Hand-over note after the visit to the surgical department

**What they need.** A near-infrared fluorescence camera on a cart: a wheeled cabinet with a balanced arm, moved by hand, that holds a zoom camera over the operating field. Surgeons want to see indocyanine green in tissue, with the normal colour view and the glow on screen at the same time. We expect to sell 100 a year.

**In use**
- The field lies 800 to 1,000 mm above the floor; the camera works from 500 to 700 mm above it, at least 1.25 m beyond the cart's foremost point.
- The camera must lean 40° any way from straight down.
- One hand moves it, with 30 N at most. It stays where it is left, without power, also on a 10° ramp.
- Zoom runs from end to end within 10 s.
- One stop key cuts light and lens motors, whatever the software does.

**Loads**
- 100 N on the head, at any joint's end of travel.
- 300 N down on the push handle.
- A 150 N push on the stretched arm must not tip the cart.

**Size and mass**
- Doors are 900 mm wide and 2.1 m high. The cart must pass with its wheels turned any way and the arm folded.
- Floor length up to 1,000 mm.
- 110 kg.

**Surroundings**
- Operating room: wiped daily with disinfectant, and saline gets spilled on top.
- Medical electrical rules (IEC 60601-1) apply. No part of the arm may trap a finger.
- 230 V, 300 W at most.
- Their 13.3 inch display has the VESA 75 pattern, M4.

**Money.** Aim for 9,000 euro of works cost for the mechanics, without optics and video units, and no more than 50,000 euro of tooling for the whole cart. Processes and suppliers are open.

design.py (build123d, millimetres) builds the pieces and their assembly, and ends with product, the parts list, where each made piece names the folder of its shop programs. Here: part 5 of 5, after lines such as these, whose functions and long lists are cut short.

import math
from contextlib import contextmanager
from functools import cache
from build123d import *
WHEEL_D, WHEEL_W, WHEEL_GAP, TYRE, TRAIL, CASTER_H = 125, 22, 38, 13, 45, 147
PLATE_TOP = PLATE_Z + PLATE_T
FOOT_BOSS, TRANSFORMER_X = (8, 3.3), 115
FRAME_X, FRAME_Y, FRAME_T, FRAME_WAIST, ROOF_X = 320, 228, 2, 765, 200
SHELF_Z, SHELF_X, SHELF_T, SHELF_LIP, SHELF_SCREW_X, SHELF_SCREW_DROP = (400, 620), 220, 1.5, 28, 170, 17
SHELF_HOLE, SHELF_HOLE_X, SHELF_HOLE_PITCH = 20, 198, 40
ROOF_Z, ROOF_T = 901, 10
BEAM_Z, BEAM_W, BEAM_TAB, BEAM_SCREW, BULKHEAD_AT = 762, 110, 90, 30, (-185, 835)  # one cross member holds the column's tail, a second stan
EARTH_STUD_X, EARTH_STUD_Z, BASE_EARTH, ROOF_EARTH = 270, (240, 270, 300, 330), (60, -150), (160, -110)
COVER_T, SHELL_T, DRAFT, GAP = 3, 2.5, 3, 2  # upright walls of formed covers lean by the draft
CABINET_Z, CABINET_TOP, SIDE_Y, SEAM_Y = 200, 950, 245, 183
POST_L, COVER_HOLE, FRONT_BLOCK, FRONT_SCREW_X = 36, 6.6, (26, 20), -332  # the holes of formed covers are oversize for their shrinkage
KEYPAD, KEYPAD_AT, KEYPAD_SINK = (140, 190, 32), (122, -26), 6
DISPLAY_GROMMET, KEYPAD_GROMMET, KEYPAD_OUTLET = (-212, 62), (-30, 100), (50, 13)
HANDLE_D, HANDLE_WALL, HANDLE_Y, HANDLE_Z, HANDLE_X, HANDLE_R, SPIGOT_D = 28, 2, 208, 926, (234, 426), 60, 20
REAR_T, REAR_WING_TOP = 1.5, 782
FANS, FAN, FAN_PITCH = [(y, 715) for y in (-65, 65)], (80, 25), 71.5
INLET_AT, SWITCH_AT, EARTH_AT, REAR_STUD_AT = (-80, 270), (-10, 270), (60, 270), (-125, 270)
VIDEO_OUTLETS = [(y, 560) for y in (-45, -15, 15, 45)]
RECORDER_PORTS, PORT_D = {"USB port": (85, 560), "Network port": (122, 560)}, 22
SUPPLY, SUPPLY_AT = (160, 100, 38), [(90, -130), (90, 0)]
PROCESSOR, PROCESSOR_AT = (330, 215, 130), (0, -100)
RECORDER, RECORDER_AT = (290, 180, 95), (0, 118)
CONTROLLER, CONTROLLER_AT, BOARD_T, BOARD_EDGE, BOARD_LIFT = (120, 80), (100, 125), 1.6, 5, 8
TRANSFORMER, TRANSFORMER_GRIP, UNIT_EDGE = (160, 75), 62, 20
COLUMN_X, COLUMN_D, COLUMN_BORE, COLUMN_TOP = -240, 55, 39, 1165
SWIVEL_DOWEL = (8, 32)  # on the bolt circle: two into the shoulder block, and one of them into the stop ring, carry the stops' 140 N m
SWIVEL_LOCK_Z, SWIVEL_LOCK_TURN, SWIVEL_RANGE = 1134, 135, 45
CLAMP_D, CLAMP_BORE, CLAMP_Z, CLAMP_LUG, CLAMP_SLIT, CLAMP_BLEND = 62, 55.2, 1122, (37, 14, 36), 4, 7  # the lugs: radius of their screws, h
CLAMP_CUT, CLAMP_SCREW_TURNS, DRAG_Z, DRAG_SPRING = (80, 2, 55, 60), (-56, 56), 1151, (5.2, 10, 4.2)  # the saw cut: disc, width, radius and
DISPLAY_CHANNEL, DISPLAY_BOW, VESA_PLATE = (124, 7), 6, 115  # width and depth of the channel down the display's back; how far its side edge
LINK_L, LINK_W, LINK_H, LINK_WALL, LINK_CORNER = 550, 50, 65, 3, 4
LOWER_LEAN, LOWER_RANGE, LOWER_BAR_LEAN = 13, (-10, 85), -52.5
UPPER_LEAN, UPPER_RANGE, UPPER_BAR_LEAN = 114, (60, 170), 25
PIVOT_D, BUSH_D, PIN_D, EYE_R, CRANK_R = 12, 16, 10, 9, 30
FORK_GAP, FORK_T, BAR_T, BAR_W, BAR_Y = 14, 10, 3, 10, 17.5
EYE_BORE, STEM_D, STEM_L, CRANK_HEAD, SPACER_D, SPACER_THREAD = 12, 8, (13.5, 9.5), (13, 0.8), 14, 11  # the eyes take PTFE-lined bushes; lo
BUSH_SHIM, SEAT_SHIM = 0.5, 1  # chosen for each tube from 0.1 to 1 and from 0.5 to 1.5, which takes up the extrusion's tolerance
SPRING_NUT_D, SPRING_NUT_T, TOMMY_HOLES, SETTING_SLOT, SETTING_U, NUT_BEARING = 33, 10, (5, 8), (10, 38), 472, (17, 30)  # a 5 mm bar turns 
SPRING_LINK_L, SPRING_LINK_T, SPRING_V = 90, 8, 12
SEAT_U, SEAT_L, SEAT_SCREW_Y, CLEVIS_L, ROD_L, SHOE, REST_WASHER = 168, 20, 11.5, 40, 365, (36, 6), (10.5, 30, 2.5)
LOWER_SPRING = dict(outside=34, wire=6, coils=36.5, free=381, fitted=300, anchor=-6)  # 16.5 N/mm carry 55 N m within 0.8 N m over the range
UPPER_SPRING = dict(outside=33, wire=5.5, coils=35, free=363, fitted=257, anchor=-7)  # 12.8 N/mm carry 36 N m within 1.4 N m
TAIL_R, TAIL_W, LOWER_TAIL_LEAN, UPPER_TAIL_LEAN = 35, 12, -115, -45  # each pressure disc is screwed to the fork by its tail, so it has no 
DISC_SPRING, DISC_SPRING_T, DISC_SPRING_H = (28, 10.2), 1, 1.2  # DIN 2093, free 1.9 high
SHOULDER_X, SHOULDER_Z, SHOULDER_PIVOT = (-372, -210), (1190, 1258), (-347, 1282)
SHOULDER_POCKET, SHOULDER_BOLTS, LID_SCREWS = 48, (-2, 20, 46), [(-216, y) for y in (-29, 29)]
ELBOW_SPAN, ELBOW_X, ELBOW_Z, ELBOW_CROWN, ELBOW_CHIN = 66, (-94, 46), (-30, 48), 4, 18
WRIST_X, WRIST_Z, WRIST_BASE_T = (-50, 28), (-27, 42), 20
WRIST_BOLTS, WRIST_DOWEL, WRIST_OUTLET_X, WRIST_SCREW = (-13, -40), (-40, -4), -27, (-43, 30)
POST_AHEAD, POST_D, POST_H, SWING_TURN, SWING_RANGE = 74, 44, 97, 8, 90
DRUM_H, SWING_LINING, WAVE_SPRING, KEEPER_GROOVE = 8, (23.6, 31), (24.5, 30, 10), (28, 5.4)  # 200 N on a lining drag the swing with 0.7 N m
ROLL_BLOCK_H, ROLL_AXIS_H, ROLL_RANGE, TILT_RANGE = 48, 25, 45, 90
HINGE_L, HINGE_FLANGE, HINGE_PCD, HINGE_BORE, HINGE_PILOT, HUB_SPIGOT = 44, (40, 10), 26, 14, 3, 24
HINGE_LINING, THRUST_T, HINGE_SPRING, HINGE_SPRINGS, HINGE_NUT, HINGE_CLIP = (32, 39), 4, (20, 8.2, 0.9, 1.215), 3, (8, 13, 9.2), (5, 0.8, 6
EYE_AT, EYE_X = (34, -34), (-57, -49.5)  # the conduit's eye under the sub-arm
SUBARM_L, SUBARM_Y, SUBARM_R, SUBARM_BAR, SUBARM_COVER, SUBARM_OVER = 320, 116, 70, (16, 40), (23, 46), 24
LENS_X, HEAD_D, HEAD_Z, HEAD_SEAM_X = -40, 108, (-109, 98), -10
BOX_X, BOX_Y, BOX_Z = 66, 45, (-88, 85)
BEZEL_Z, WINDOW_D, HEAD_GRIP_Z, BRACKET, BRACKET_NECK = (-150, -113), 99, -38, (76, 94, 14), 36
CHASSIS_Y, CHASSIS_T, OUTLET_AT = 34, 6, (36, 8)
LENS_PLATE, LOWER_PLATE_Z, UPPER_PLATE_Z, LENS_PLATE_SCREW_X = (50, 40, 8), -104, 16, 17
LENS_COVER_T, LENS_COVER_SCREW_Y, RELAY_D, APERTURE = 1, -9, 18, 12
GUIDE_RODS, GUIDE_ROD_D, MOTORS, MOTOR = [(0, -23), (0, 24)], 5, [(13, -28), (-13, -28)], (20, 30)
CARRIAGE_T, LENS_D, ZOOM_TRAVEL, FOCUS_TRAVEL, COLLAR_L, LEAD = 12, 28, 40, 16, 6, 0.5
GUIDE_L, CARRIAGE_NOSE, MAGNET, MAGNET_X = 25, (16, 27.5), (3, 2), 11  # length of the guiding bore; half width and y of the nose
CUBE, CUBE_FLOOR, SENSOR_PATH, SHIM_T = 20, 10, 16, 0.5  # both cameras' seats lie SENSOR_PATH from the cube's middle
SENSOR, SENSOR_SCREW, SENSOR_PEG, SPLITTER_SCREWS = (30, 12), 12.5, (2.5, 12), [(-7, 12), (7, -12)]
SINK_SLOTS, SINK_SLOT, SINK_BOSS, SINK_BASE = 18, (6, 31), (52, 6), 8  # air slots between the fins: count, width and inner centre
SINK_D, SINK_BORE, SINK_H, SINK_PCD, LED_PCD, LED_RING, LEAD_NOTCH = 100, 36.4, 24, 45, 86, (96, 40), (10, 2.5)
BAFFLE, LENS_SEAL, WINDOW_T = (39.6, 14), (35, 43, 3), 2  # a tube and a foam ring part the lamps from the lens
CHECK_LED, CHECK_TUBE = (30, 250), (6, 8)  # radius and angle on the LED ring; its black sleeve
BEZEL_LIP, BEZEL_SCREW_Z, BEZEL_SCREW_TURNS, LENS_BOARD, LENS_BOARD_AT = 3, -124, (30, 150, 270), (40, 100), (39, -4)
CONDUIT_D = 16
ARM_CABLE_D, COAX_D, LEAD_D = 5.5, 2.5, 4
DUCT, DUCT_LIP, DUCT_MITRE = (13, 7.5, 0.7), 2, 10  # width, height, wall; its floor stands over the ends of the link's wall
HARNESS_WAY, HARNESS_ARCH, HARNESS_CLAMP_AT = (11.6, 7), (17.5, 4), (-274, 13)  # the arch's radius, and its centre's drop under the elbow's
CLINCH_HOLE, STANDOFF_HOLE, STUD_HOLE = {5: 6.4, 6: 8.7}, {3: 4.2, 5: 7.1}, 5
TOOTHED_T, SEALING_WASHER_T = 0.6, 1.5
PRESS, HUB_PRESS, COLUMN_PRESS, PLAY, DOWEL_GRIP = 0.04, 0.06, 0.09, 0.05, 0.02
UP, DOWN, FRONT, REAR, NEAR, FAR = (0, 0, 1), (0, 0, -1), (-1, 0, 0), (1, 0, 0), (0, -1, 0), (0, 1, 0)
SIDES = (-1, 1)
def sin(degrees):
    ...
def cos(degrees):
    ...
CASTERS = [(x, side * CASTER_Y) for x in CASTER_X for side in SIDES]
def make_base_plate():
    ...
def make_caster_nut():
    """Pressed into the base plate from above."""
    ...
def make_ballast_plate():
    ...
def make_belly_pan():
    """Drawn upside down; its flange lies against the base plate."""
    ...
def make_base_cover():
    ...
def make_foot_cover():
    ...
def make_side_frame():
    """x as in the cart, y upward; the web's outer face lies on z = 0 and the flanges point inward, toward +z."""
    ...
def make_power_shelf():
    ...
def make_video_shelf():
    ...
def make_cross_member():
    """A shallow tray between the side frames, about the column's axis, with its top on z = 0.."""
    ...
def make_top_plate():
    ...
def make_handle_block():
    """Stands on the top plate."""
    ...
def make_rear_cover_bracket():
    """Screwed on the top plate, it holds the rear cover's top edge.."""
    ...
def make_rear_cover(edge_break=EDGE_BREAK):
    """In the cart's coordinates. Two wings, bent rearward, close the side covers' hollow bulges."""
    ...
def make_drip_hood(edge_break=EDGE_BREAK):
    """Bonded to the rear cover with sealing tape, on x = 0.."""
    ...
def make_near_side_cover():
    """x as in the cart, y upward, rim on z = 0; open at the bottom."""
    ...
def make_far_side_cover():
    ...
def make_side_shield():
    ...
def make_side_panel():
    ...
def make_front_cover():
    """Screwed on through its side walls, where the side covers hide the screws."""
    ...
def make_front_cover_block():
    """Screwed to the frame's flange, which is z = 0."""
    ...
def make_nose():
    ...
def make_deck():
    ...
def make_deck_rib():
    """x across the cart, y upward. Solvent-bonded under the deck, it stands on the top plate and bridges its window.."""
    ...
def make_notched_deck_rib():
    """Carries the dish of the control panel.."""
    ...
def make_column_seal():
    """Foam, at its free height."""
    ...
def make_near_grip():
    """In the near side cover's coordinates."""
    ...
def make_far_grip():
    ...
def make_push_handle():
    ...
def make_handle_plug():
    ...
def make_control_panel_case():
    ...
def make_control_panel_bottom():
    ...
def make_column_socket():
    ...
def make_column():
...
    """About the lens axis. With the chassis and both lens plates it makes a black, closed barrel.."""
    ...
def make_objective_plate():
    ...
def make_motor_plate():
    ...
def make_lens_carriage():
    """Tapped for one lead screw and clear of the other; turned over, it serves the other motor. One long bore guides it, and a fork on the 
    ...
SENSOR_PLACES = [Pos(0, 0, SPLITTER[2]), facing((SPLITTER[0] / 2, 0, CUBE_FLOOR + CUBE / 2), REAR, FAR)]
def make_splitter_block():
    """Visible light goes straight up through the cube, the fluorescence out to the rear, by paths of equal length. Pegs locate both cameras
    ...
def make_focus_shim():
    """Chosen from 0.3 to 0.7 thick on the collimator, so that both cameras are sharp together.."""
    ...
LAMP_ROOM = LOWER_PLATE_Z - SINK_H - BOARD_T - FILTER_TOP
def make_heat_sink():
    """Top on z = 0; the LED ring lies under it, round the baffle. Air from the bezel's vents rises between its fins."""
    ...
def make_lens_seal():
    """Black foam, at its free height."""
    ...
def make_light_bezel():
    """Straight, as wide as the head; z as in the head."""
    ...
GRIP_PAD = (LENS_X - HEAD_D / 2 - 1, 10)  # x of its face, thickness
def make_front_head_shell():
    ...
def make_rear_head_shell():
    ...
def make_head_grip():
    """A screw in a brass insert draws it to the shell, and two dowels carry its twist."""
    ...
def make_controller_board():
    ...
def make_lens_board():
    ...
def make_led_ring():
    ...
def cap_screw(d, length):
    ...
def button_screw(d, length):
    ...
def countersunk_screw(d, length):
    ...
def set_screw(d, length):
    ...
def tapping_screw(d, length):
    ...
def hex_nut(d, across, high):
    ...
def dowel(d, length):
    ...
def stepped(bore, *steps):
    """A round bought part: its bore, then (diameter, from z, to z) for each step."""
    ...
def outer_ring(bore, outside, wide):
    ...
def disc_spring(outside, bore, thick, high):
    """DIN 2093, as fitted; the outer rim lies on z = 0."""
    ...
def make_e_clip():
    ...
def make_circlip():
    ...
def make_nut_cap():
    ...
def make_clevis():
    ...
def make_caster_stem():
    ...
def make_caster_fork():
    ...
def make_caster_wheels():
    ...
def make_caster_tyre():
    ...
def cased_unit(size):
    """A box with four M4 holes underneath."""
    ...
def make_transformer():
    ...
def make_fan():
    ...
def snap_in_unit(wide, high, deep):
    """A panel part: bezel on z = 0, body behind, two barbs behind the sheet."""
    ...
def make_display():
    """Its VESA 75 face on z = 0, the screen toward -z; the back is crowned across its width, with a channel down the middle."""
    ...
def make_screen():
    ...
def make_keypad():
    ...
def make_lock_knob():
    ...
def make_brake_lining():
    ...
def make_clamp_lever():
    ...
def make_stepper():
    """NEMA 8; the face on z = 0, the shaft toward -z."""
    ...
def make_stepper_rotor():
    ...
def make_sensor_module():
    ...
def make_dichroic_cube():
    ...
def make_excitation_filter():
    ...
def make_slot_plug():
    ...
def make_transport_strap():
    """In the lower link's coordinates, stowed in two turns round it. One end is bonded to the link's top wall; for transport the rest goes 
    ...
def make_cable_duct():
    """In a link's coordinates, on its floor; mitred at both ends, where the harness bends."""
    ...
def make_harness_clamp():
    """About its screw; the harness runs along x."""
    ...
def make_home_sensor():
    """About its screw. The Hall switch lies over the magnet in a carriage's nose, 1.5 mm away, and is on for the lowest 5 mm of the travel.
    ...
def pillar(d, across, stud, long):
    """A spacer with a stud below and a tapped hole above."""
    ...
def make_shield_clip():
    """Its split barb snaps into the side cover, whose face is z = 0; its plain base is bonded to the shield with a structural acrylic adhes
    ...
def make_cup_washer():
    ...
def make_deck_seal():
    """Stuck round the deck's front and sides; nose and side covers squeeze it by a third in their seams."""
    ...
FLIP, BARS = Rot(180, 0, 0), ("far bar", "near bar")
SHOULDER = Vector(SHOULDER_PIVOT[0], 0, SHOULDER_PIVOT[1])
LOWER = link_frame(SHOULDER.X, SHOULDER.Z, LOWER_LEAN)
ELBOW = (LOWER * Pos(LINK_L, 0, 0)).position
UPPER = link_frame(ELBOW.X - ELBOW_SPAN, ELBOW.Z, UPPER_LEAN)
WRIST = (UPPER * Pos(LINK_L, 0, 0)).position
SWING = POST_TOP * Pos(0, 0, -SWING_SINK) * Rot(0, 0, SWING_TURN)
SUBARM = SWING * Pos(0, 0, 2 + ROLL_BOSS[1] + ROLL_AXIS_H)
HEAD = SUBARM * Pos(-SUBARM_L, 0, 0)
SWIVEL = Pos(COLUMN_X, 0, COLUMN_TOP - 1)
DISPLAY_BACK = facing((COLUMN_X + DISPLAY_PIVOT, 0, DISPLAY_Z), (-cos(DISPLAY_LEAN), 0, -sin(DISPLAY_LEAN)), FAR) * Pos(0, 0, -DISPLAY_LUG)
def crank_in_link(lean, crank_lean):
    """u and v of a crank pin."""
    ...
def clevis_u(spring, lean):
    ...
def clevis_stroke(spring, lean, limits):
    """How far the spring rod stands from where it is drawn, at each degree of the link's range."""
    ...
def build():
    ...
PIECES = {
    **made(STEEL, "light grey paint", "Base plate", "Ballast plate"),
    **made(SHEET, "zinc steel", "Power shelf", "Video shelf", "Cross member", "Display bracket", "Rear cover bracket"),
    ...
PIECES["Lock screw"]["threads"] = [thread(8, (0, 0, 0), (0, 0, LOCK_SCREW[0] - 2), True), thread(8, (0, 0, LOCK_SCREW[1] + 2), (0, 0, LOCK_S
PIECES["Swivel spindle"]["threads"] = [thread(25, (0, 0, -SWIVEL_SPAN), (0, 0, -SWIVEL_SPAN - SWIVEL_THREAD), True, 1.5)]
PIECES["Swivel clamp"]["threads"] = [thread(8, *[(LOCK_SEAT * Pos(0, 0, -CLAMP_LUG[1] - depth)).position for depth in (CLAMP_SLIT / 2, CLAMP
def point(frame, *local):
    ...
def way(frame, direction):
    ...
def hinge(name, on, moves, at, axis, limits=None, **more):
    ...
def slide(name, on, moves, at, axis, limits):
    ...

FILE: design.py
def link_mechanism(k, name, joint, frame, lean, limits, bar_lean, spring, root, tip, fork):
    """One parallelogram with its balance spring: joints, loops, stops and the spring."""
    (bar_u, bar_v), (anchor_u, anchor_v), pin_u = crank_in_link(lean, bar_lean), crank_in_link(lean, spring["anchor"]), clevis_u(spring, lean)
    link, rod, swing, seat = f"{name} link", f"{name} spring rod", [limit - lean for limit in limits], SEAT_U + SEAT_L
    bars = [(f"{name} {hand}", side * (BAR_Y + BAR_T / 2)) for hand, side in zip(BARS, SIDES)]
    stroke = clevis_stroke(spring, lean, limits)
    return {
        "joints": [
            hinge(joint, root, link, point(frame, 0, 0, 0), NEAR, swing, holds_by=[f"Friction washer-{2 * k - 1}", f"Pressure disc-{2 * k - 1}"]),
            hinge(f"{tip} levelling", link, tip, point(frame, LINK_L, 0, 0), FAR),
            *[hinge(bar, root, bar, point(frame, bar_u, y, bar_v), NEAR) for bar, y in bars],
            hinge(f"{name} spring link", root, f"{name} spring link", point(frame, anchor_u, 0, anchor_v), NEAR),
            slide(rod, link, rod, point(frame, pin_u, 0, SPRING_V), way(frame, REAR), (round(min(stroke) - 0.5, 1), round(max(stroke) + 0.5, 1))),
        ],
        "loops": [
            *[{"between": [bar, tip], "at": point(frame, LINK_L + bar_u, y, bar_v), "axis": list(NEAR)} for bar, y in bars],
            {"between": [f"{name} spring link", rod], "at": point(frame, pin_u, 0, SPRING_V), "axis": list(NEAR)},
        ],
        "stops": [{"joint": joint, "at": at, "between": [f"Link tube-{k}", fork]} for at in swing],
        "springs": [{"copy": f"{name.capitalize()} spring-1", "from": [link, point(frame, seat, 0, SPRING_V)], "to": [rod, point(frame, seat + spring["fitted"], 0, SPRING_V)]}],
    }


def mechanism():
    lens, both = HEAD * Pos(LENS_X, 0, 0), lambda limit: (-limit, limit)
    parts = {"joints": [hinge("swivel", "frame", "shoulder", SWIVEL.position, UP, both(SWIVEL_RANGE), holds_by=["Brake lining-1", "Column-1"])],
             "loops": [], "stops": [], "springs": [], "couples": [], "drives": []}
    for link in (link_mechanism(1, "lower", "shoulder", LOWER, LOWER_LEAN, LOWER_RANGE, LOWER_BAR_LEAN, LOWER_SPRING, "shoulder", "elbow", "Shoulder fork plate-1"),
                 link_mechanism(2, "upper", "elbow", UPPER, UPPER_LEAN, UPPER_RANGE, UPPER_BAR_LEAN, UPPER_SPRING, "elbow", "wrist", "Elbow fork plate-1")):
        for key, items in link.items():
            parts[key] += items
    parts["joints"] += [
        hinge("swing", "wrist", "swing", SWING.position, UP, both(SWING_RANGE), holds_by=["Swing bush-1", "Swing spindle-1"]),
        hinge("head roll", "swing", "sub-arm", SUBARM.position, way(SUBARM, FRONT), both(ROLL_RANGE), holds_by=["Hinge lining-1", "Hinge shaft-1"]),
        hinge("head tilt", "sub-arm", "head", point(HEAD, 0, SUBARM_Y, 0), way(HEAD, FAR), both(TILT_RANGE), holds_by=["Hinge lining-2", "Hinge shaft-2"]),
    ]
    for joint, limit, pair in (("swivel", SWIVEL_RANGE, ["Stop ring-1", "Column-1"]), ("swing", SWING_RANGE, ["Roll block-1", "Wrist post-1"]),
                               ("head roll", ROLL_RANGE, ["Stop pin-1", "Roll block-1"]), ("head tilt", TILT_RANGE, ["Stop pin-2", "Tilt hub-1"])):
        parts["stops"] += [{"joint": joint, "at": at, "between": pair} for at in both(limit)]
    for k, (name, z, travel, ends) in enumerate((("zoom", ZOOM_Z, ZOOM_TRAVEL, ("Objective plate-1", "Stop collar-1")),
                                                 ("focus", FOCUS_Z, FOCUS_TRAVEL, ("Stop collar-1", "Motor plate-1"))), 1):
        parts["joints"] += [slide(name, "head", name, point(lens, *GUIDE_RODS[0], z), UP, both(travel / 2)),
                            hinge(f"{name} rotor", "head", f"{name} rotor", point(lens, *MOTORS[k - 1], 10), UP)]
        parts["stops"] += [{"joint": name, "at": at, "between": [f"Lens carriage-{k}", end]} for at, end in zip(both(travel / 2), ends)]
        parts["couples"].append({"follows": f"{name} rotor", "drive": name, "ratio": -360 / LEAD, "between": [f"Stepper rotor-{k}", f"Lens carriage-{k}"]})
        # 10 mN m at 600 rpm on a lead of 0.5 with a fifth of it as work: 25 N
        parts["drives"].append({"joint": name, "by": [f"Stepper-{k}", f"Stepper rotor-{k}"], "rated": 15, "peak": 25, "speed": 5})
    for k, (x, y) in enumerate(CASTERS, 1):
        parts["joints"] += [hinge(f"caster {k}", "frame", f"caster {k}", (x, y, 120), UP), hinge(f"wheels {k}", f"caster {k}", f"wheels {k}", (x + TRAIL, y, WHEEL_D / 2), FAR)]
    return parts


# ---------------------------------------------------------------- wiring
# 230 V 2.2 A: fused inlet -> two-pole switch -> isolation transformer -> both supplies.
# Earth: inlet -> the stud on the rear cover, under a nut of its own -> four studs on the near side frame, with two lugs each at most; from these a lead each to
# the equipotential pin, base plate, far side frame, top plate (with column, arm and handle) and both supplies. Arm and head carry 24 V at most.
# 12 V 16 A (Supply 12 V): image processor, recorder and display; fused 2 A on the controller board, and by the arm cable 0.4 A for the lens board and both cameras.
# 24 V 2.5 A (Supply 24 V), fused 2 A on the controller board: four MOSFETs switch the infrared, white and check LEDs (0.4 A, by the arm cable) and the two fans.
# Stop: a relay on the controller board feeds the LEDs' 24 V and the lens motors' 12 V (0.8 A). Its coil circuit runs through the break contact of the keypad's
# latching stop key, so the key or a broken lead cuts light and motors, whatever the programs do.
# 5 V 0.05 A (L7805 on the controller board): its processor, the keypad and the RS-232 driver for the image processor, which in turn works the recorder.
# 5 V 0.05 A (step-down module on the lens board): its processor, the LED ring's thermistor and the two home sensors, each by a three-core lead.
# Zoom and focus steppers, 0.2 A a phase: one TB6612 (1.2 A) each on the lens board, by a four-core lead with a GH plug (1 A). The arm's axes are moved by hand.
# Each camera has a coax of its own, straight to the image processor. The recorder's USB and network sockets are led out to the rear cover.
# The ten-core arm cable and both coaxes run up the column and through both links, then together in the grey conduit to the head. They are fitted and changed
# finished and tested: their head ends, two staggered JST plugs (PH and GH, 10 x 4.5 at most) and two MMCX plugs (4 across), pass the glands' 12 mm one after another.
CART = Location()


def leg(body, frame, *stations):
    """Points of a cable on one body, each with the way that it runs there."""
    return [[body, point(frame, *spot), way(frame, Vector(heading).normalized())] for spot, heading in stations]


def cable(d, finish, *legs):
    return {"d": d, "finish": finish, "through": [station for part in legs for station in part]}


def up_the_arm(y):
    """From under the column to the gland under the wrist."""
    def through(link, frame, near, far):
        return leg(link, frame, *[((u, -y, ROOM_V[0] + DUCT[1] / 2), REAR) for u in (near, SEAT_U, LINK_L - 60, LINK_L - far)])

    floor, radius = SHOULDER_Z[1] - SHOULDER_POCKET, HARNESS_ARCH[0]
    arch = [((ARCH_AT[0] - ELBOW_SPAN + radius * cos(turn), y, ARCH_AT[1] + radius * sin(turn)), (-sin(turn), 0, cos(turn))) for turn in (20, 90, 160)]
    return (leg("frame", CART, ((COLUMN_X, y, BEAM_Z - 20), UP), ((COLUMN_X, y, COLUMN_TOP - 150), UP))
            + leg("shoulder", CART, ((COLUMN_X, y, COLUMN_TOP - 120), UP), ((COLUMN_X, y, floor + 6), UP), ((HARNESS_CLAMP_AT[0], y, floor + POST_L + 1.5 + ARM_CABLE_D / 2), FRONT),
                  ((SHOULDER.X + 40, y, floor + 38), FRONT))
            + through("lower link", LOWER, 6, 12) + leg("elbow", Pos(ELBOW), *arch)
            + through("upper link", UPPER, 3, 4) + leg("wrist", Pos(WRIST), *[((WRIST_OUTLET_X, y, WRIST_Z[0] - drop), DOWN) for drop in (10, WRIST_BASE_T + 14)]))

def cabinet_cables():
    rear, power, video, hole = FRAME_X + REAR_T, SHELF_Z[0], SHELF_Z[1], SHELF_HOLE_X
    (cx, cy), board, mains_z = CONTROLLER_AT, SHELF_Z[0] + BOARD_LIFT + 8, INLET_AT[1]
    supply_x = [SUPPLY_AT[0][0] + side * SUPPLY[0] / 2 for side in SIDES]
    unit_x, coil = PROCESSOR[0] / 2, (TRANSFORMER[0] / 2 - 25, PLATE_TOP + TRANSFORMER[1])
    runs = [
        (6, "black rubber", ((rear - 55, INLET_AT[0], mains_z + 10), FRONT), ((rear - 90, -45, mains_z + 8), FAR), ((rear - 28, SWITCH_AT[0], mains_z + 8), REAR)),
        (6, "black rubber", ((rear - 28, SWITCH_AT[0], mains_z - 8), FRONT), ((220, -10, mains_z + 5), FRONT), ((TRANSFORMER_X + coil[0], -10, coil[1]), DOWN)),
    ]
    stud_x, stud_y, lug, (main_y, main_z) = EARTH_STUD_X, FRAME_Y - FRAME_T - 2, 7, REAR_STUD_AT
    runs.append((3, "#7fae2e plastic", ((rear - 55, INLET_AT[0] - 8, mains_z - 12), FRONT), ((rear - 60, main_y + 10, mains_z - 25), (1, -1, 0)), ((rear - 3.5, main_y, main_z - lug), (0.5, 0, 1))))
    for k, heading, *stations in (
        (0, (-1, 0.3, 0), ((170, -195, EARTH_STUD_Z[0] - 15), FRONT), ((BASE_EARTH[0] + lug, BASE_EARTH[1], PLATE_TOP + 2), (-1, 0, -0.3))),
        (1, (1, 1, 0), ((rear - 25, -170, mains_z), FAR), ((rear - 9, main_y - lug, main_z), (0.3, 1, 0))),
        (1, (-1, 0.6, 0), ((stud_x - 45, -150, mains_z + 30), FAR), ((stud_x - 20, 30, mains_z + 35), (0.5, 1, 0)), ((rear - 4, EARTH_AT[0], mains_z + lug), (0.5, 0, -1))),
        (2, (1, 1, 0.3), ((stud_x + 15, -150, mains_z + 70), FAR), ((stud_x, 150, mains_z + 70), FAR), ((stud_x, stud_y, EARTH_STUD_Z[2] + lug), (0, 0.3, -1))),
        (2, (-1, 0.3, 0.5), ((stud_x - 35, -100, power - 20), (0, 1, 1)), ((SHELF_X + 10, -50, power + 20), (-1, 1, 0)), ((supply_x[1], -30, power + 20), FRONT)),
        (3, (0.4, 0.3, 1), ((stud_x, -190, power), UP), ((stud_x - 10, -175, FRAME_WAIST - 60), UP), ((ROOF_X, -150, ROOF_Z - 80), (-0.5, 0.3, 1)), ((ROOF_EARTH[0] + lug, ROOF_EARTH[1], ROOF_Z - 2), (-1, 0.3, 0.4))),
        (3, (-0.8, 0.3, 1), ((stud_x - 25, -180, power), UP), ((supply_x[1], -160, power + 20), FRONT)),
    ):
        start = Vector(stud_x, -stud_y, EARTH_STUD_Z[k]) + Vector(heading[0], 0, heading[2]).normalized() * lug
        runs.append((3, "#7fae2e plastic", (tuple(start), heading), *stations))
    for (_, y), hole_y in zip(SUPPLY_AT, (-120, 0)):
        runs.append((5, "black rubber", ((TRANSFORMER_X, math.copysign(coil[0], y + 1), coil[1]), UP), ((hole, hole_y, power - 30), UP), ((hole, hole_y, power + 5), UP),
                     ((supply_x[1], hole_y, power + 28), FRONT)))
    for k, (_, y) in enumerate(SUPPLY_AT):
        runs.append((5, "red plastic", ((supply_x[0], y, power + 20), FRONT), ((supply_x[0] - 35, y + 25, power + 50), (0, 1, 1)), ((cx - 20 - 20 * k, cy - 75, power + 70), (1, 1, 0)),
                     ((cx + 30 - 30 * k, cy - 30, board), DOWN)))
    for y, hole_y, x in ((-30, -40, -unit_x), (30, 120, -RECORDER[0] / 2)):
        runs.append((5, "red plastic", ((supply_x[0], y, power + 28), FRONT), ((-hole, hole_y, video - 60), UP), ((-hole, hole_y, video + 10), UP), ((x, hole_y, video + 45), REAR)))
    for y, z in FANS:
        runs.append((3, "black plastic", ((cx + 51, cy + y / 6, board), UP), ((hole, 40 + 40 * (y > 0), video - 60), UP), ((hole, 40 + 40 * (y > 0), video + 10), UP),
                     ((FRAME_X - FAN[1], y, z), REAR)))
    for k, (y, z) in enumerate(VIDEO_OUTLETS):
        runs.append((5, "black rubber", ((unit_x, -160 + 15 * k, video + 60), REAR), ((SHELF_X + 25, -130 + 25 * k, video), DOWN), ((rear - 20, y, z), REAR)))
    for k, (y, z) in enumerate(RECORDER_PORTS.values()):
        runs.append((5, "grey plastic", ((RECORDER[0] / 2, y + 30, video + 50), REAR), ((SHELF_X + 25, y + 15, video), DOWN), ((rear - 30, y, z), REAR)))
    runs += [
        (LEAD_D, "grey plastic", ((unit_x, -25, video + 90), REAR), ((unit_x + 65, 20, video + 90), FAR), ((RECORDER[0] / 2, 65, video + 88), FRONT)),
        (5, "black rubber", ((unit_x, -15, video + 75), REAR), ((unit_x + 50, 20, video + 75), FAR), ((RECORDER[0] / 2, 55, video + 75), FRONT)),
        (LEAD_D, "grey plastic", ((cx - 50, cy - 15, board), UP), ((-hole, 40, video - 60), UP), ((-hole, 40, video + 10), UP), ((-unit_x, -10, video + 70), REAR)),
    ]
    return [cable(d, finish, leg("frame", CART, *stations)) for d, finish, *stations in runs]


SENSORS = [Pos(LENS_X, 0, UPPER_PLATE_Z + LENS_PLATE[2]) * place * Pos(0, 0, SHIM_T + SENSOR[1] + 3) for place in SENSOR_PLACES]


def into_sensor(k, y):
    """The end of a lead in one of a camera's two sockets."""
    return point(SENSORS[k], 0, y, 0), way(SENSORS[k], DOWN)


def head_cables():
    (bx, bz), face, top = LENS_BOARD_AT, CHASSIS_Y - BOARD_LIFT - BOARD_T - 6, UPPER_PLATE_Z + LENS_PLATE[2]
    rim = lambda radius, z: (LENS_X + radius * cos(LEAD_NOTCH[0]), radius * sin(LEAD_NOTCH[0]), z)
    under = LOWER_PLATE_Z - SINK_H
    runs = [
        (2, "black plastic", ((bx - 12, face, bz + 30), NEAR), ((LENS_X + 35, 12, 72), (-0.7, 0, 1)), ((LENS_X + 12, 9, 86), FRONT), into_sensor(0, 9)),
        (2, "black plastic", ((bx - 12, face, bz + 22), NEAR), ((12, 4, 42), (-0.5, -0.2, 1)), into_sensor(1, 9)),
        (1.5, "grey plastic", ((bx, face, bz - 36), NEAR), (rim(44, BOX_Z[0] - 7), DOWN), (rim(49, under + SINK_BASE), DOWN), (rim(49, under - BOARD_T - 2), DOWN),
         ((LENS_X + LED_PCD / 2, 0, under - BOARD_T - 2), UP)),
    ]
    for k, (x, y) in enumerate(MOTORS):
        runs.append((2.5, "red plastic", ((bx - 12, face, bz + 12 - 16 * k), NEAR), ((LENS_X + 48, y, top + MOTOR[1] + 6 * k), (-1, 0, 1)),
                     ((LENS_X + x + 10, y, top + MOTOR[1] + 10 + 6 * k), FRONT), ((LENS_X + x, y, top + MOTOR[1]), DOWN)))
    for k, (x, z) in enumerate(HOME_SENSORS):
        runs.append((2.5, "black plastic", ((bx - 12, face, bz - 20 - 8 * (1 - k)), NEAR), ((bx - 28, face - 8, (bz - 26 + z) / 2), FRONT), ((x + 14, CHASSIS_Y - 3, z + 2), FRONT),
                     ((x + 3.5, CHASSIS_Y - 2, z + 2), FRONT)))
    return [cable(d, finish, leg("head", HEAD, *stations)) for d, finish, *stations in runs]


def conduit():
    """From the gland under the wrist, through the eye under the sub-arm, to the gland on the head."""
    gland = WRIST_Z[0] - WRIST_BASE_T - 14
    return (leg("wrist", Pos(WRIST), ((WRIST_OUTLET_X, 0, gland), DOWN), ((2, 39, gland - 52), (0.6, 0.8, 0)), ((31, 78, gland), UP), ((-15, 54, 35), (-0.75, -0.4, 0.45)))
            + leg("sub-arm", SUBARM, ((sum(EYE_X) / 2, *EYE_AT), FRONT), ((-135, 44, -95), FRONT), ((-195, 52, 0), (-0.25, 0, 1)))
            + leg("head", HEAD, ((122, 55, 120), UP), ((79, 32, 172), (-0.87, -0.48, 0)), ((*OUTLET_AT, 120), DOWN), ((*OUTLET_AT, BOX_Z[1] + 14), DOWN)))


def in_conduit(y):
    """Beside the conduit's middle, and on through the gland into the head."""
    stations, aside = [], Vector(0, y, 0)
    for body, spot, heading in conduit()[1:] + leg("head", HEAD, ((*OUTLET_AT, BOX_Z[1] - 10), DOWN)):
        aside = (aside - Vector(heading) * aside.dot(Vector(heading))).normalized() * abs(y)
        stations.append([body, [round(v, 3) for v in Vector(spot) + aside], heading])
    return stations


def cables():
    (cx, cy), board, hole, video = CONTROLLER_AT, SHELF_Z[0] + BOARD_LIFT + 8, SHELF_HOLE_X, SHELF_Z[1]
    (bx, bz), face = LENS_BOARD_AT, CHASSIS_Y - BOARD_LIFT - BOARD_T - 6
    front, apart, keypad = -PROCESSOR[0] / 2, ARM_CABLE_D / 2 + 0.15, Pos(*KEYPAD_AT, CABINET_TOP - KEYPAD_SINK + COVER_T)
    return [
        cable(ARM_CABLE_D, "grey plastic", leg("frame", CART, ((cx - 50, cy + 15, board), UP), ((-hole, 0, video - 40), UP), ((-hole, 0, video + 20), UP)),
              up_the_arm(apart), in_conduit(apart), leg("head", HEAD, ((bx, face - 18, bz + 58), DOWN), ((bx, face, bz + 38), FAR))),
        *[cable(COAX_D, "black rubber", leg("frame", CART, ((front, -60 + 15 * k, video + 70), FRONT)), up_the_arm(y), in_conduit(y), leg("head", HEAD, *stations, into_sensor(k, -8)))
          for k, (y, stations) in enumerate(((-1.7 * COAX_D, [((20, -8, 58), FRONT), ((LENS_X + 12, -8, 86), FRONT)]), (-0.6 * COAX_D, [((30, 2, 52), (-0.5, 0, -1))])))],
        cable(CONDUIT_D, "#b4b3b8 plastic", conduit()),
        cable(10, "#dedbd6 plastic", leg("frame", CART, ((front, -20, video + 25), FRONT), ((*DISPLAY_GROMMET, BEAM_Z - 30), UP), ((*DISPLAY_GROMMET, CABINET_TOP + 100), UP),
              ((COLUMN_X, 40, COLUMN_TOP + 2), (-0.85, 0, 0.45)), ((COLUMN_X - 40, 0, COLUMN_TOP + 14), NEAR), ((COLUMN_X - 16, -52, COLUMN_TOP + 2), (0.5, -0.5, -0.7)),
              ((COLUMN_X + 4, -60, CLAMP_Z), (0.35, 0, -0.9)), ((COLUMN_X + 45, -60, 1020), (0.45, -0.15, -0.8)), ((COLUMN_X + 85, -68, 998), REAR)), leg("frame", DISPLAY_BACK, ((-75, 72, DISPLAY_CHANNEL[1]), DOWN))),
        cable(5, "light grey plastic", leg("frame", keypad, ((26 - KEYPAD[0] / 2, KEYPAD_OUTLET[0], KEYPAD[2] - 8), FRONT), ((-KEYPAD[0] / 2, *KEYPAD_OUTLET), FRONT)),
              leg("frame", CART, ((0, 62, CABINET_TOP + 26), (-0.6, 0.8, 0.1)), ((*KEYPAD_GROMMET, CABINET_TOP), DOWN), ((*KEYPAD_GROMMET, ROOF_Z), DOWN),
                  ((-140, 140, BEAM_Z), (-0.5, 0.2, -1)), ((-hole, 160, video + 30), DOWN), ((-hole, 160, video - 20), DOWN), ((cx - 20, cy + 30, board), DOWN))),
        *cabinet_cables(),
        *head_cables(),
    ]


if __name__ == "__main__":
    plan = build()
    places = plan.places
    assembly = Compound(children=[
        *[place * make_base_plate() for place in places["Base plate"]],  # Base plate
        *[place * make_caster_nut() for place in places["Caster nut"]],  # Caster nut
        *[place * stepped(17, (30, 0, 3)) for place in places["Washer M16"]],  # Washer M16
        *[place * make_caster_stem() for place in places["Caster stem"]],  # Caster stem
        *[place * make_caster_fork() for place in places["Caster fork"]],  # Caster fork
        *[place * make_caster_wheels() for place in places["Caster wheels"]],  # Caster wheels
        *[place * make_caster_tyre() for place in places["Caster tyre"]],  # Caster tyre
        *[place * make_ballast_plate() for place in places["Ballast plate"]],  # Ballast plate
        *[place * stepped(8.4, (16, 0, 1.6)) for place in places["Washer M8"]],  # Washer M8
        *[place * cap_screw(8, 70) for place in places["Cap screw M8x70"]],  # Cap screw M8x70
        *[place * stepped(5.3, (10, 0, TOOTHED_T)) for place in places["Toothed washer M5"]],  # Toothed washer M5
        *[place * stepped(5.3, (10, 0, 1)) for place in places["Washer M5"]],  # Washer M5
        *[place * button_screw(5, 8) for place in places["Button screw M5x8"]],  # Button screw M5x8
        *[place * make_transformer() for place in places["Isolation transformer"]],  # Isolation transformer
        *[place * pillar(5, 8, 8, POST_L) for place in places["Cover pillar"]],  # Cover pillar
        *[place * make_base_cover() for place in places["Base cover"]],  # Base cover
        *[place * button_screw(5, 10) for place in places["Button screw M5x10"]],  # Button screw M5x10
        *[place * make_foot_cover() for place in places["Foot cover"]],  # Foot cover
        *[place * tapping_screw(4.2, 19) for place in places["Tapping screw 4.2x19"]],  # Tapping screw 4.2x19
        *[place * make_side_frame() for place in places["Side frame"]],  # Side frame
        *[place * stepped(5, (STANDOFF_HOLE[5], 0, 16)) for place in places["Standoff M5"]],  # Standoff M5
        *[place * stepped(5, (CLINCH_HOLE[5], -0.9, 0), (8.7, 0, 2)) for place in places["Clinch nut M5"]],  # Clinch nut M5
        *[place * stepped(6, (CLINCH_HOLE[6], -0.9, 0), (11, 0, 4)) for place in places["Clinch nut M6"]],  # Clinch nut M6
        *[place * stepped(0, (STUD_HOLE, 0, 15)) for place in places["Earth stud"]],  # Earth stud
        *[place * hex_nut(5, 8, 6.2) for place in places["Lock nut M5"]],  # Lock nut M5
        *[place * make_power_shelf() for place in places["Power shelf"]],  # Power shelf
        *[place * stepped(14, (SHELF_HOLE, -SHELF_T, 0), (25, 0, 2), (21.2, -SHELF_T - 2, -SHELF_T)) for place in places["Shelf grommet"]],  # Shelf grommet
        *[place * cased_unit(SUPPLY) for place in places["Supply 24 V"]],  # Supply 24 V
        *[place * button_screw(4, 8) for place in places["Button screw M4x8"]],  # Button screw M4x8
        *[place * cased_unit(SUPPLY) for place in places["Supply 12 V"]],  # Supply 12 V
        *[place * stepped(3, (STANDOFF_HOLE[3], 0, BOARD_LIFT)) for place in places["Standoff M3"]],  # Standoff M3
        *[place * make_controller_board() for place in places["Controller board"]],  # Controller board
        *[place * button_screw(3, 6) for place in places["Button screw M3x6"]],  # Button screw M3x6
        *[place * make_video_shelf() for place in places["Video shelf"]],  # Video shelf
        *[place * cased_unit(PROCESSOR) for place in places["Image processor"]],  # Image processor
        *[place * cased_unit(RECORDER) for place in places["Video recorder"]],  # Video recorder
        *[place * make_cross_member() for place in places["Cross member"]],  # Cross member
        *[place * make_column_socket() for place in places["Column socket"]],  # Column socket
        *[place * cap_screw(8, 25) for place in places["Cap screw M8x25"]],  # Cap screw M8x25
        *[place * hex_nut(*HINGE_NUT) for place in places["Lock nut M8"]],  # Lock nut M8
        *[place * make_top_plate() for place in places["Top plate"]],  # Top plate
        *[place * make_handle_block() for place in places["Handle block"]],  # Handle block
        *[place * cap_screw(6, 35) for place in places["Cap screw M6x35"]],  # Cap screw M6x35
        *[place * cap_screw(6, 12) for place in places["Cap screw M6x12"]],  # Cap screw M6x12
        *[place * countersunk_screw(6, 16) for place in places["Countersunk screw M6x16"]],  # Countersunk screw M6x16
        *[place * make_belly_pan() for place in places["Belly pan"]],  # Belly pan
        *[place * make_column() for place in places["Column"]],  # Column
        *[place * cap_screw(8, 20) for place in places["Cap screw M8x20"]],  # Cap screw M8x20
        *[place * make_column_seal() for place in places["Column seal"]],  # Column seal
        *[place * make_front_cover_block() for place in places["Front cover block"]],  # Front cover block
        *[place * stepped(5, (6, -10, 0)) for place in places["Insert M5"]],  # Insert M5
        *[place * make_front_cover() for place in places["Front cover"]],  # Front cover
        *[place * stepped(5.3, (12, 0, SEALING_WASHER_T)) for place in places["Rubber washer"]],  # Rubber washer
        *[place * button_screw(5, 12) for place in places["Button screw M5x12"]],  # Button screw M5x12
        *[place * make_near_side_cover() for place in places["Near side cover"]],  # Near side cover
        *[place * make_near_grip() for place in places["Near grip"]],  # Near grip
        *[place * stepped(8, (9, -14, 0)) for place in places["Insert M8"]],  # Insert M8
        *[place * make_cup_washer() for place in places["Cup washer"]],  # Cup washer
        *[place * make_shield_clip() for place in places["Shield clip"]],  # Shield clip
        *[place * make_side_shield() for place in places["Side shield"]],  # Side shield
        *[place * make_side_panel() for place in places["Side panel"]],  # Side panel
        *[place * cap_screw(8, 40) for place in places["Cap screw M8x40"]],  # Cap screw M8x40
        *[place * make_far_side_cover() for place in places["Far side cover"]],  # Far side cover
        *[place * make_far_grip() for place in places["Far grip"]],  # Far grip
        *[place * make_push_handle() for place in places["Push handle"]],  # Push handle
        *[place * make_handle_plug() for place in places["Handle plug"]],  # Handle plug
        *[place * cap_screw(8, 45) for place in places["Cap screw M8x45"]],  # Cap screw M8x45
        *[place * make_rear_cover_bracket() for place in places["Rear cover bracket"]],  # Rear cover bracket
        *[place * make_nose() for place in places["Nose"]],  # Nose
        *[place * stepped(12.4, (18, -COVER_T, 0), (23, 0, 2), (19.2, -COVER_T - 2, -COVER_T)) for place in places["Grommet 18"]],  # Grommet 18
        *[place * make_deck() for place in places["Deck"]],  # Deck
        *[place * make_deck_rib() for place in places["Deck rib"]],  # Deck rib
        *[place * make_notched_deck_rib() for place in places["Notched deck rib"]],  # Notched deck rib
        *[place * make_deck_seal() for place in places["Deck seal"]],  # Deck seal
        *[place * stepped(6, (10, -COVER_T, 0), (14, 0, 1.5), (11.2, -COVER_T - 1.5, -COVER_T)) for place in places["Grommet 10"]],  # Grommet 10
        *[place * stepped(5.3, (12, 0, SEALING_WASHER_T)) for place in places["Sealing washer"]],  # Sealing washer
        *[place * make_rear_cover() for place in places["Rear cover"]],  # Rear cover
        *[place * make_fan() for place in places["Fan"]],  # Fan
        *[place * button_screw(4, 35) for place in places["Button screw M4x35"]],  # Button screw M4x35
        *[place * hex_nut(4, 7, 5) for place in places["Lock nut M4"]],  # Lock nut M4
        *[place * snap_in_unit(28, 47, 55) for place in places["Mains inlet"]],  # Mains inlet
        *[place * snap_in_unit(22, 30, 28) for place in places["Mains switch"]],  # Mains switch
        *[place * stepped(0, (6, -15, 20), (12, 0, 4)) for place in places["Equipotential stud"]],  # Equipotential stud
        *[place * stepped(6.4, (11, 0, TOOTHED_T)) for place in places["Toothed washer M6"]],  # Toothed washer M6
        *[place * stepped(6.4, (12, 0, 1.6)) for place in places["Washer M6"]],  # Washer M6
        *[place * hex_nut(6, 10, 7) for place in places["Lock nut M6"]],  # Lock nut M6
        *[place * stepped(0, (STUD_HOLE, 0, 20)) for place in places["Main earth stud"]],  # Main earth stud
        *[place * hex_nut(5, 8, 4.7) for place in places["Nut M5"]],  # Nut M5
        *[place * stepped(0, (9.6, -20, 14), (12, -9, 0), (16, 0, 2)) for place in places["Video outlet"]],  # Video outlet
        *[place * hex_nut(12, 15, 3) for place in places["Video outlet nut"]],  # Video outlet nut
        *[place * stepped(0, (18, -30, -10), (PORT_D, -10, 0), (27, 0, 5)) for place in places["USB port"]],  # USB port
        *[place * hex_nut(PORT_D, 27, 5) for place in places["Port nut"]],  # Port nut
        *[place * stepped(0, (18, -30, -10), (PORT_D, -10, 0), (27, 0, 5)) for place in places["Network port"]],  # Network port
        *[place * make_drip_hood() for place in places["Drip hood"]],  # Drip hood
        *[place * make_control_panel_case() for place in places["Control panel case"]],  # Control panel case
        *[place * stepped(3, (4, -6, 0)) for place in places["Insert M3"]],  # Insert M3
        *[place * make_keypad() for place in places["Keypad"]],  # Keypad
        *[place * make_control_panel_bottom() for place in places["Control panel bottom"]],  # Control panel bottom
        *[place * countersunk_screw(3, 8) for place in places["Countersunk screw M3x8"]],  # Countersunk screw M3x8
        *[place * make_shoulder_block() for place in places["Shoulder block"]],  # Shoulder block
        *[place * make_shoulder_fork_plate() for place in places["Shoulder fork plate"]],  # Shoulder fork plate
        *[place * make_elbow_spacer() for place in places["Elbow spacer"]],  # Elbow spacer
        *[place * make_shoulder_guard() for place in places["Shoulder guard"]],  # Shoulder guard
        *[place * cap_screw(6, 70) for place in places["Cap screw M6x70"]],  # Cap screw M6x70
        *[place * make_swivel_spindle() for place in places["Swivel spindle"]],  # Swivel spindle
        *[place * dowel(*SWIVEL_DOWEL) for place in places["Swivel dowel"]],  # Swivel dowel
        *[place * make_stop_ring() for place in places["Stop ring"]],  # Stop ring
        *[place * cap_screw(6, 40) for place in places["Cap screw M6x40"]],  # Cap screw M6x40
        *[place * stepped(25, (33, 0, 9)) for place in places["Inner ring 6905"]],  # Inner ring 6905
        *[place * outer_ring(33.2, 42, 9) for place in places["Outer ring 6905"]],  # Outer ring 6905
        *[place * make_swivel_sleeve() for place in places["Swivel sleeve"]],  # Swivel sleeve
        *[place * stepped(25, (32, 0, 1.5), (38, 1.5, 7)) for place in places["Locknut KM5"]],  # Locknut KM5
        *[place * make_swivel_clamp() for place in places["Swivel clamp"]],  # Swivel clamp
        *[place * make_brake_lining() for place in places["Brake lining"]],  # Brake lining
        *[place * countersunk_screw(5, 10) for place in places["Countersunk screw M5x10"]],  # Countersunk screw M5x10
        *[place * make_clevis() for place in places["Clevis"]],  # Clevis
        *[place * make_spring_link() for place in places["Spring link"]],  # Spring link
        *[place * stepped(PIN_D + 0.03, (EYE_BORE, 0, SPRING_LINK_T)) for place in places["Eye bush 8"]],  # Eye bush 8
        *[place * dowel(10, 32) for place in places["Pin 10x32"]],  # Pin 10x32
        *[place * make_slide_shoe() for place in places["Slide shoe"]],  # Slide shoe
        *[place * stepped(0, (10, -ROD_L, 0)) for place in places["Tension rod"]],  # Tension rod
        *[place * hex_nut(10, 16, 5) for place in places["Thin nut M10"]],  # Thin nut M10
        *[place * stepped(REST_WASHER[0], (REST_WASHER[1], 0, REST_WASHER[2])) for place in places["Large washer M10"]],  # Large washer M10
        *[place * make_spring_seat() for place in places["Spring seat"]],  # Spring seat
        *[place * make_seat_shim() for place in places["Seat shim"]],  # Seat shim
        *[place * make_lower_spring() for place in places["Lower spring"]],  # Lower spring
        *[place * make_spring_nut() for place in places["Spring nut"]],  # Spring nut
        *[place * stepped(NUT_BEARING[0], (NUT_BEARING[1], 0, THRUST_T)) for place in places["Thrust bearing 17"]],  # Thrust bearing 17
        *[place * make_spring_guide() for place in places["Spring guide"]],  # Spring guide
        *[place * make_short_spring_guide() for place in places["Short spring guide"]],  # Short spring guide
        *[place * make_levelling_bar() for place in places["Levelling bar"]],  # Levelling bar
        *[place * stepped(PIN_D, (EYE_BORE, 0, BAR_T)) for place in places["Eye bush 3"]],  # Eye bush 3
        *[place * make_crank_pin() for place in places["Crank pin"]],  # Crank pin
        *[place * make_link_tube() for place in places["Link tube"]],  # Link tube
        *[place * make_cable_duct() for place in places["Cable duct"]],  # Cable duct
        *[place * make_harness_clamp() for place in places["Harness clamp"]],  # Harness clamp
        *[place * stepped(BUSH_D + 0.1, (22, 0, BUSH_SHIM)) for place in places["Bush shim"]],  # Bush shim
        *[place * make_pivot_bush() for place in places["Pivot bush"]],  # Pivot bush
        *[place * countersunk_screw(4, 12) for place in places["Countersunk screw M4x12"]],  # Countersunk screw M4x12
        *[place * make_transport_strap() for place in places["Transport strap"]],  # Transport strap
        *[place * make_slot_plug() for place in places["Slot plug"]],  # Slot plug
        *[place * make_friction_pin() for place in places["Friction pin"]],  # Friction pin
        *[place * make_friction_washer() for place in places["Friction washer"]],  # Friction washer
        *[place * stepped(5.3, (TAIL_W, 0, TAIL_SLEEVE_L)) for place in places["Tail sleeve"]],  # Tail sleeve
        *[place * make_pressure_disc() for place in places["Pressure disc"]],  # Pressure disc
        *[place * button_screw(5, 20) for place in places["Button screw M5x20"]],  # Button screw M5x20
        *[place * disc_spring(*DISC_SPRING, DISC_SPRING_T, DISC_SPRING_H) for place in places["Disc spring"]],  # Disc spring
        *[place * make_spring_cap() for place in places["Spring cap"]],  # Spring cap
        *[place * make_elbow_fork_plate() for place in places["Elbow fork plate"]],  # Elbow fork plate
        *[place * make_knuckle_guard() for place in places["Knuckle guard"]],  # Knuckle guard
        *[place * make_elbow_guard() for place in places["Elbow guard"]],  # Elbow guard
        *[place * make_pivot_pin() for place in places["Pivot pin"]],  # Pivot pin
        *[place * make_upper_spring() for place in places["Upper spring"]],  # Upper spring
        *[place * make_short_crank_pin() for place in places["Short crank pin"]],  # Short crank pin
        *[place * make_wrist_base() for place in places["Wrist base"]],  # Wrist base
        *[place * make_wrist_fork_plate() for place in places["Wrist fork plate"]],  # Wrist fork plate
        *[place * dowel(4, 32) for place in places["Pin 4x32"]],  # Pin 4x32
        *[place * cap_screw(6, 20) for place in places["Cap screw M6x20"]],  # Cap screw M6x20
        *[place * make_wrist_post() for place in places["Wrist post"]],  # Wrist post
        *[place * cap_screw(4, 20) for place in places["Cap screw M4x20"]],  # Cap screw M4x20
        *[place * stepped(12, (16, -9, 0), (22, 0, 4), (20, 4, 14)) for place in places["Conduit fitting"]],  # Conduit fitting
        *[place * make_wrist_cover() for place in places["Wrist cover"]],  # Wrist cover
        *[place * cap_screw(3, 16) for place in places["Cap screw M3x16"]],  # Cap screw M3x16
        *[place * make_elbow_cover() for place in places["Elbow cover"]],  # Elbow cover
        *[place * countersunk_screw(3, 10) for place in places["Countersunk screw M3x10"]],  # Countersunk screw M3x10
        *[place * make_shoulder_cover() for place in places["Shoulder cover"]],  # Shoulder cover
        *[place * stepped(DRAG_SPRING[0], (DRAG_SPRING[1], 0, DRAG_SPRING[2])) for place in places["Drag spring"]],  # Drag spring
        *[place * cap_screw(5, 30) for place in places["Cap screw M5x30"]],  # Cap screw M5x30
        *[place * make_lock_screw() for place in places["Lock screw"]],  # Lock screw
        *[place * make_lock_knob() for place in places["Lock knob"]],  # Lock knob
        *[place * button_screw(6, 10) for place in places["Button screw M6x10"]],  # Button screw M6x10
        *[place * make_display_arm() for place in places["Display arm"]],  # Display arm
        *[place * cap_screw(5, 20) for place in places["Cap screw M5x20"]],  # Cap screw M5x20
        *[place * make_display() for place in places["Display"]],  # Display
        *[place * make_screen() for place in places["Screen"]],  # Screen
        *[place * make_display_bracket() for place in places["Display bracket"]],  # Display bracket
        *[place * button_screw(4, 10) for place in places["Button screw M4x10"]],  # Button screw M4x10
        *[place * cap_screw(6, 50) for place in places["Cap screw M6x50"]],  # Cap screw M6x50
        *[place * make_roll_block() for place in places["Roll block"]],  # Roll block
        *[place * stepped(PIVOT_D, (HINGE_BORE, -12, 0)) for place in places["Plain bush"]],  # Plain bush
        *[place * make_hinge_lining() for place in places["Hinge lining"]],  # Hinge lining
        *[place * make_swing_spindle() for place in places["Swing spindle"]],  # Swing spindle
        *[place * make_swing_bush() for place in places["Swing bush"]],  # Swing bush
        *[place * stepped(20, (23.8, 0, 7)) for place in places["Inner ring 6804"]],  # Inner ring 6804
        *[place * outer_ring(24.2, 32, 7) for place in places["Outer ring 6804"]],  # Outer ring 6804
        *[place * make_swing_sleeve() for place in places["Swing sleeve"]],  # Swing sleeve
        *[place * set_screw(4, 5) for place in places["Set screw M4x5"]],  # Set screw M4x5
        *[place * make_swing_lining() for place in places["Swing lining"]],  # Swing lining
        *[place * stepped(WAVE_SPRING[0], (WAVE_SPRING[1], 0, WAVE_SPRING[2])) for place in places["Wave spring"]],  # Wave spring
        *[place * make_keeper_ring() for place in places["Keeper ring"]],  # Keeper ring

        *[place * make_circlip() for place in places["Circlip"]],  # Circlip
        *[place * set_screw(5, 8) for place in places["Set screw M5x8"]],  # Set screw M5x8
        *[place * make_clamp_lever() for place in places["Clamp lever"]],  # Clamp lever
        *[place * make_subarm_bar() for place in places["Sub-arm bar"]],  # Sub-arm bar
        *[place * make_tilt_hub() for place in places["Tilt hub"]],  # Tilt hub
        *[place * make_hinge_shaft() for place in places["Hinge shaft"]],  # Hinge shaft
        *[place * dowel(4, 12) for place in places["Stop pin"]],  # Stop pin
        *[place * countersunk_screw(5, 25) for place in places["Countersunk screw M5x25"]],  # Countersunk screw M5x25
        *[place * make_subarm_cover() for place in places["Sub-arm cover"]],  # Sub-arm cover
        *[place * stepped(HINGE_NUT[0] + PLAY, (21, 0, THRUST_T)) for place in places["Thrust bearing 8"]],  # Thrust bearing 8
        *[place * disc_spring(*HINGE_SPRING) for place in places["Hinge spring"]],  # Hinge spring
        *[place * make_e_clip() for place in places["Clip 5"]],  # Clip 5
        *[place * make_nut_cap() for place in places["Nut cap"]],  # Nut cap
        *[place * make_head_chassis() for place in places["Head chassis"]],  # Head chassis
        *[place * make_home_sensor() for place in places["Home sensor"]],  # Home sensor
        *[place * cap_screw(3, 10) for place in places["Cap screw M3x10"]],  # Cap screw M3x10
        *[place * make_objective_plate() for place in places["Objective plate"]],  # Objective plate
        *[place * stepped(0, (29.95, 0, 6), (36, -34, 0)) for place in places["Objective"]],  # Objective
        *[place * make_heat_sink() for place in places["Heat sink"]],  # Heat sink
        *[place * countersunk_screw(3, 16) for place in places["Countersunk screw M3x16"]],  # Countersunk screw M3x16
        *[place * dowel(GUIDE_ROD_D, OPTICS_H) for place in places["Guide rod"]],  # Guide rod
        *[place * make_lens_carriage() for place in places["Lens carriage"]],  # Lens carriage
        *[place * stepped(0, (LENS_D - PLAY, -5, 5)) for place in places["Zoom lens"]],  # Zoom lens
        *[place * stepped(0, (MAGNET[0], 0, MAGNET[1])) for place in places["Magnet"]],  # Magnet
        *[place * stepped(GUIDE_ROD_D, (10, 0, COLLAR_L)) for place in places["Stop collar"]],  # Stop collar
        *[place * stepped(0, (LENS_D - PLAY, -5, 5)) for place in places["Focus lens"]],  # Focus lens
        *[place * make_motor_plate() for place in places["Motor plate"]],  # Motor plate
        *[place * stepped(0, (RELAY_D - PLAY, 1, LENS_PLATE[2])) for place in places["Relay lens"]],  # Relay lens
        *[place * make_splitter_block() for place in places["Splitter block"]],  # Splitter block
        *[place * countersunk_screw(3, 12) for place in places["Countersunk screw M3x12"]],  # Countersunk screw M3x12
        *[place * make_stepper() for place in places["Stepper"]],  # Stepper
        *[place * make_stepper_rotor() for place in places["Stepper rotor"]],  # Stepper rotor
        *[place * cap_screw(2, 8) for place in places["Cap screw M2x8"]],  # Cap screw M2x8
        *[place * make_dichroic_cube() for place in places["Dichroic cube"]],  # Dichroic cube
        *[place * make_led_ring() for place in places["LED ring"]],  # LED ring
        *[place * button_screw(3, 8) for place in places["Button screw M3x8"]],  # Button screw M3x8
        *[place * make_light_bezel() for place in places["Light bezel"]],  # Light bezel
        *[place * stepped(0, (WINDOW_D, 0, WINDOW_T)) for place in places["Window"]],  # Window
        *[place * make_excitation_filter() for place in places["Excitation filter"]],  # Excitation filter
        *[place * make_lens_seal() for place in places["Lens seal"]],  # Lens seal
        *[place * stepped(CHECK_TUBE[0], (CHECK_TUBE[1], 0, LAMP_ROOM)) for place in places["Check LED sleeve"]],  # Check LED sleeve
        *[place * make_lens_cover() for place in places["Lens cover"]],  # Lens cover
        *[place * make_head_bracket() for place in places["Head bracket"]],  # Head bracket
        *[place * cap_screw(5, 40) for place in places["Cap screw M5x40"]],  # Cap screw M5x40
        *[place * make_focus_shim() for place in places["Focus shim"]],  # Focus shim
        *[place * make_sensor_module() for place in places["Colour sensor"]],  # Colour sensor
        *[place * cap_screw(2, 16) for place in places["Cap screw M2x16"]],  # Cap screw M2x16
        *[place * make_sensor_module() for place in places["Infrared sensor"]],  # Infrared sensor
        *[place * pillar(3, 5.5, 5, BOARD_LIFT) for place in places["Board pillar"]],  # Board pillar
        *[place * make_lens_board() for place in places["Lens board"]],  # Lens board
        *[place * make_front_head_shell() for place in places["Front head shell"]],  # Front head shell
        *[place * make_head_grip() for place in places["Head grip"]],  # Head grip
        *[place * stepped(6, (7, -12, 0)) for place in places["Insert M6"]],  # Insert M6
        *[place * dowel(4, 16) for place in places["Pin 4x16"]],  # Pin 4x16
        *[place * button_screw(6, 20) for place in places["Button screw M6x20"]],  # Button screw M6x20
        *[place * make_rear_head_shell() for place in places["Rear head shell"]],  # Rear head shell
        *[place * hex_nut(16, 22, 5) for place in places["Fitting nut"]],  # Fitting nut
    ])

    product = {
        "name": "Near-infrared fluorescence camera cart with a spring-balanced arm",
        "yearly": 100,
        "pieces": {**PIECES, **plan.screws_used},
        "bodies": plan.bodies,
        "joins": plan.joins,
        **mechanism(),
        "rolls": {"along": list(FRONT), "wheels": [[f"wheels {k}", f"Caster tyre-{2 * k - 1}", f"Caster tyre-{2 * k}"] for k in range(1, 5)]},
        "cables": cables(),
        "order": plan.order,
        "tools": [{"on": "Window-1", "at": point(HEAD, LENS_X, 0, BEZEL_Z[0]), "payload_kg": 0}],  # the head is all that the arm carries
        "show": [
            {"move": {"roll": 250}, "seconds": 0.8},
            {"move": {"swivel": 25, "shoulder": 50, "elbow": -22, "swing": -45}, "seconds": 1.5},
            {"move": {"head roll": 25, "head tilt": 35}, "seconds": 0.8},
            {"light": True, "seconds": 0.3},
            {"move": {"zoom": 5, "focus": -4, "swivel": -25, "swing": 45, "head roll": -20, "head tilt": -25}, "seconds": 1.4},
            {"move": {"swivel": 0, "shoulder": 0, "elbow": 0, "swing": 0, "head roll": 0, "head tilt": 0}, "seconds": 1.4},
        ],
        "spec": {
            "grams": 110000,
            "volts": 230,
            "watts": 300,
            "loads": [
                {"on": "Push handle-1", "newtons": 300, "way": list(DOWN), "at": [HANDLE_X[1], 0, HANDLE_Z]},
                {"on": "Head grip-1", "newtons": 100, "way": list(DOWN), "at": point(HEAD, GRIP_PAD[0] - 35, 0, HEAD_GRIP_Z)},
                # 100 N on the head, with the joint at its stop
                *[{"joint": joint, "newton_metres": torque} for joint, torque in (("swivel", 140), ("swing", 45), ("head roll", 15), ("head tilt", 16))],
            ],
            "mates": [["Display bracket-1", "VESA 75"]],
        },
    }
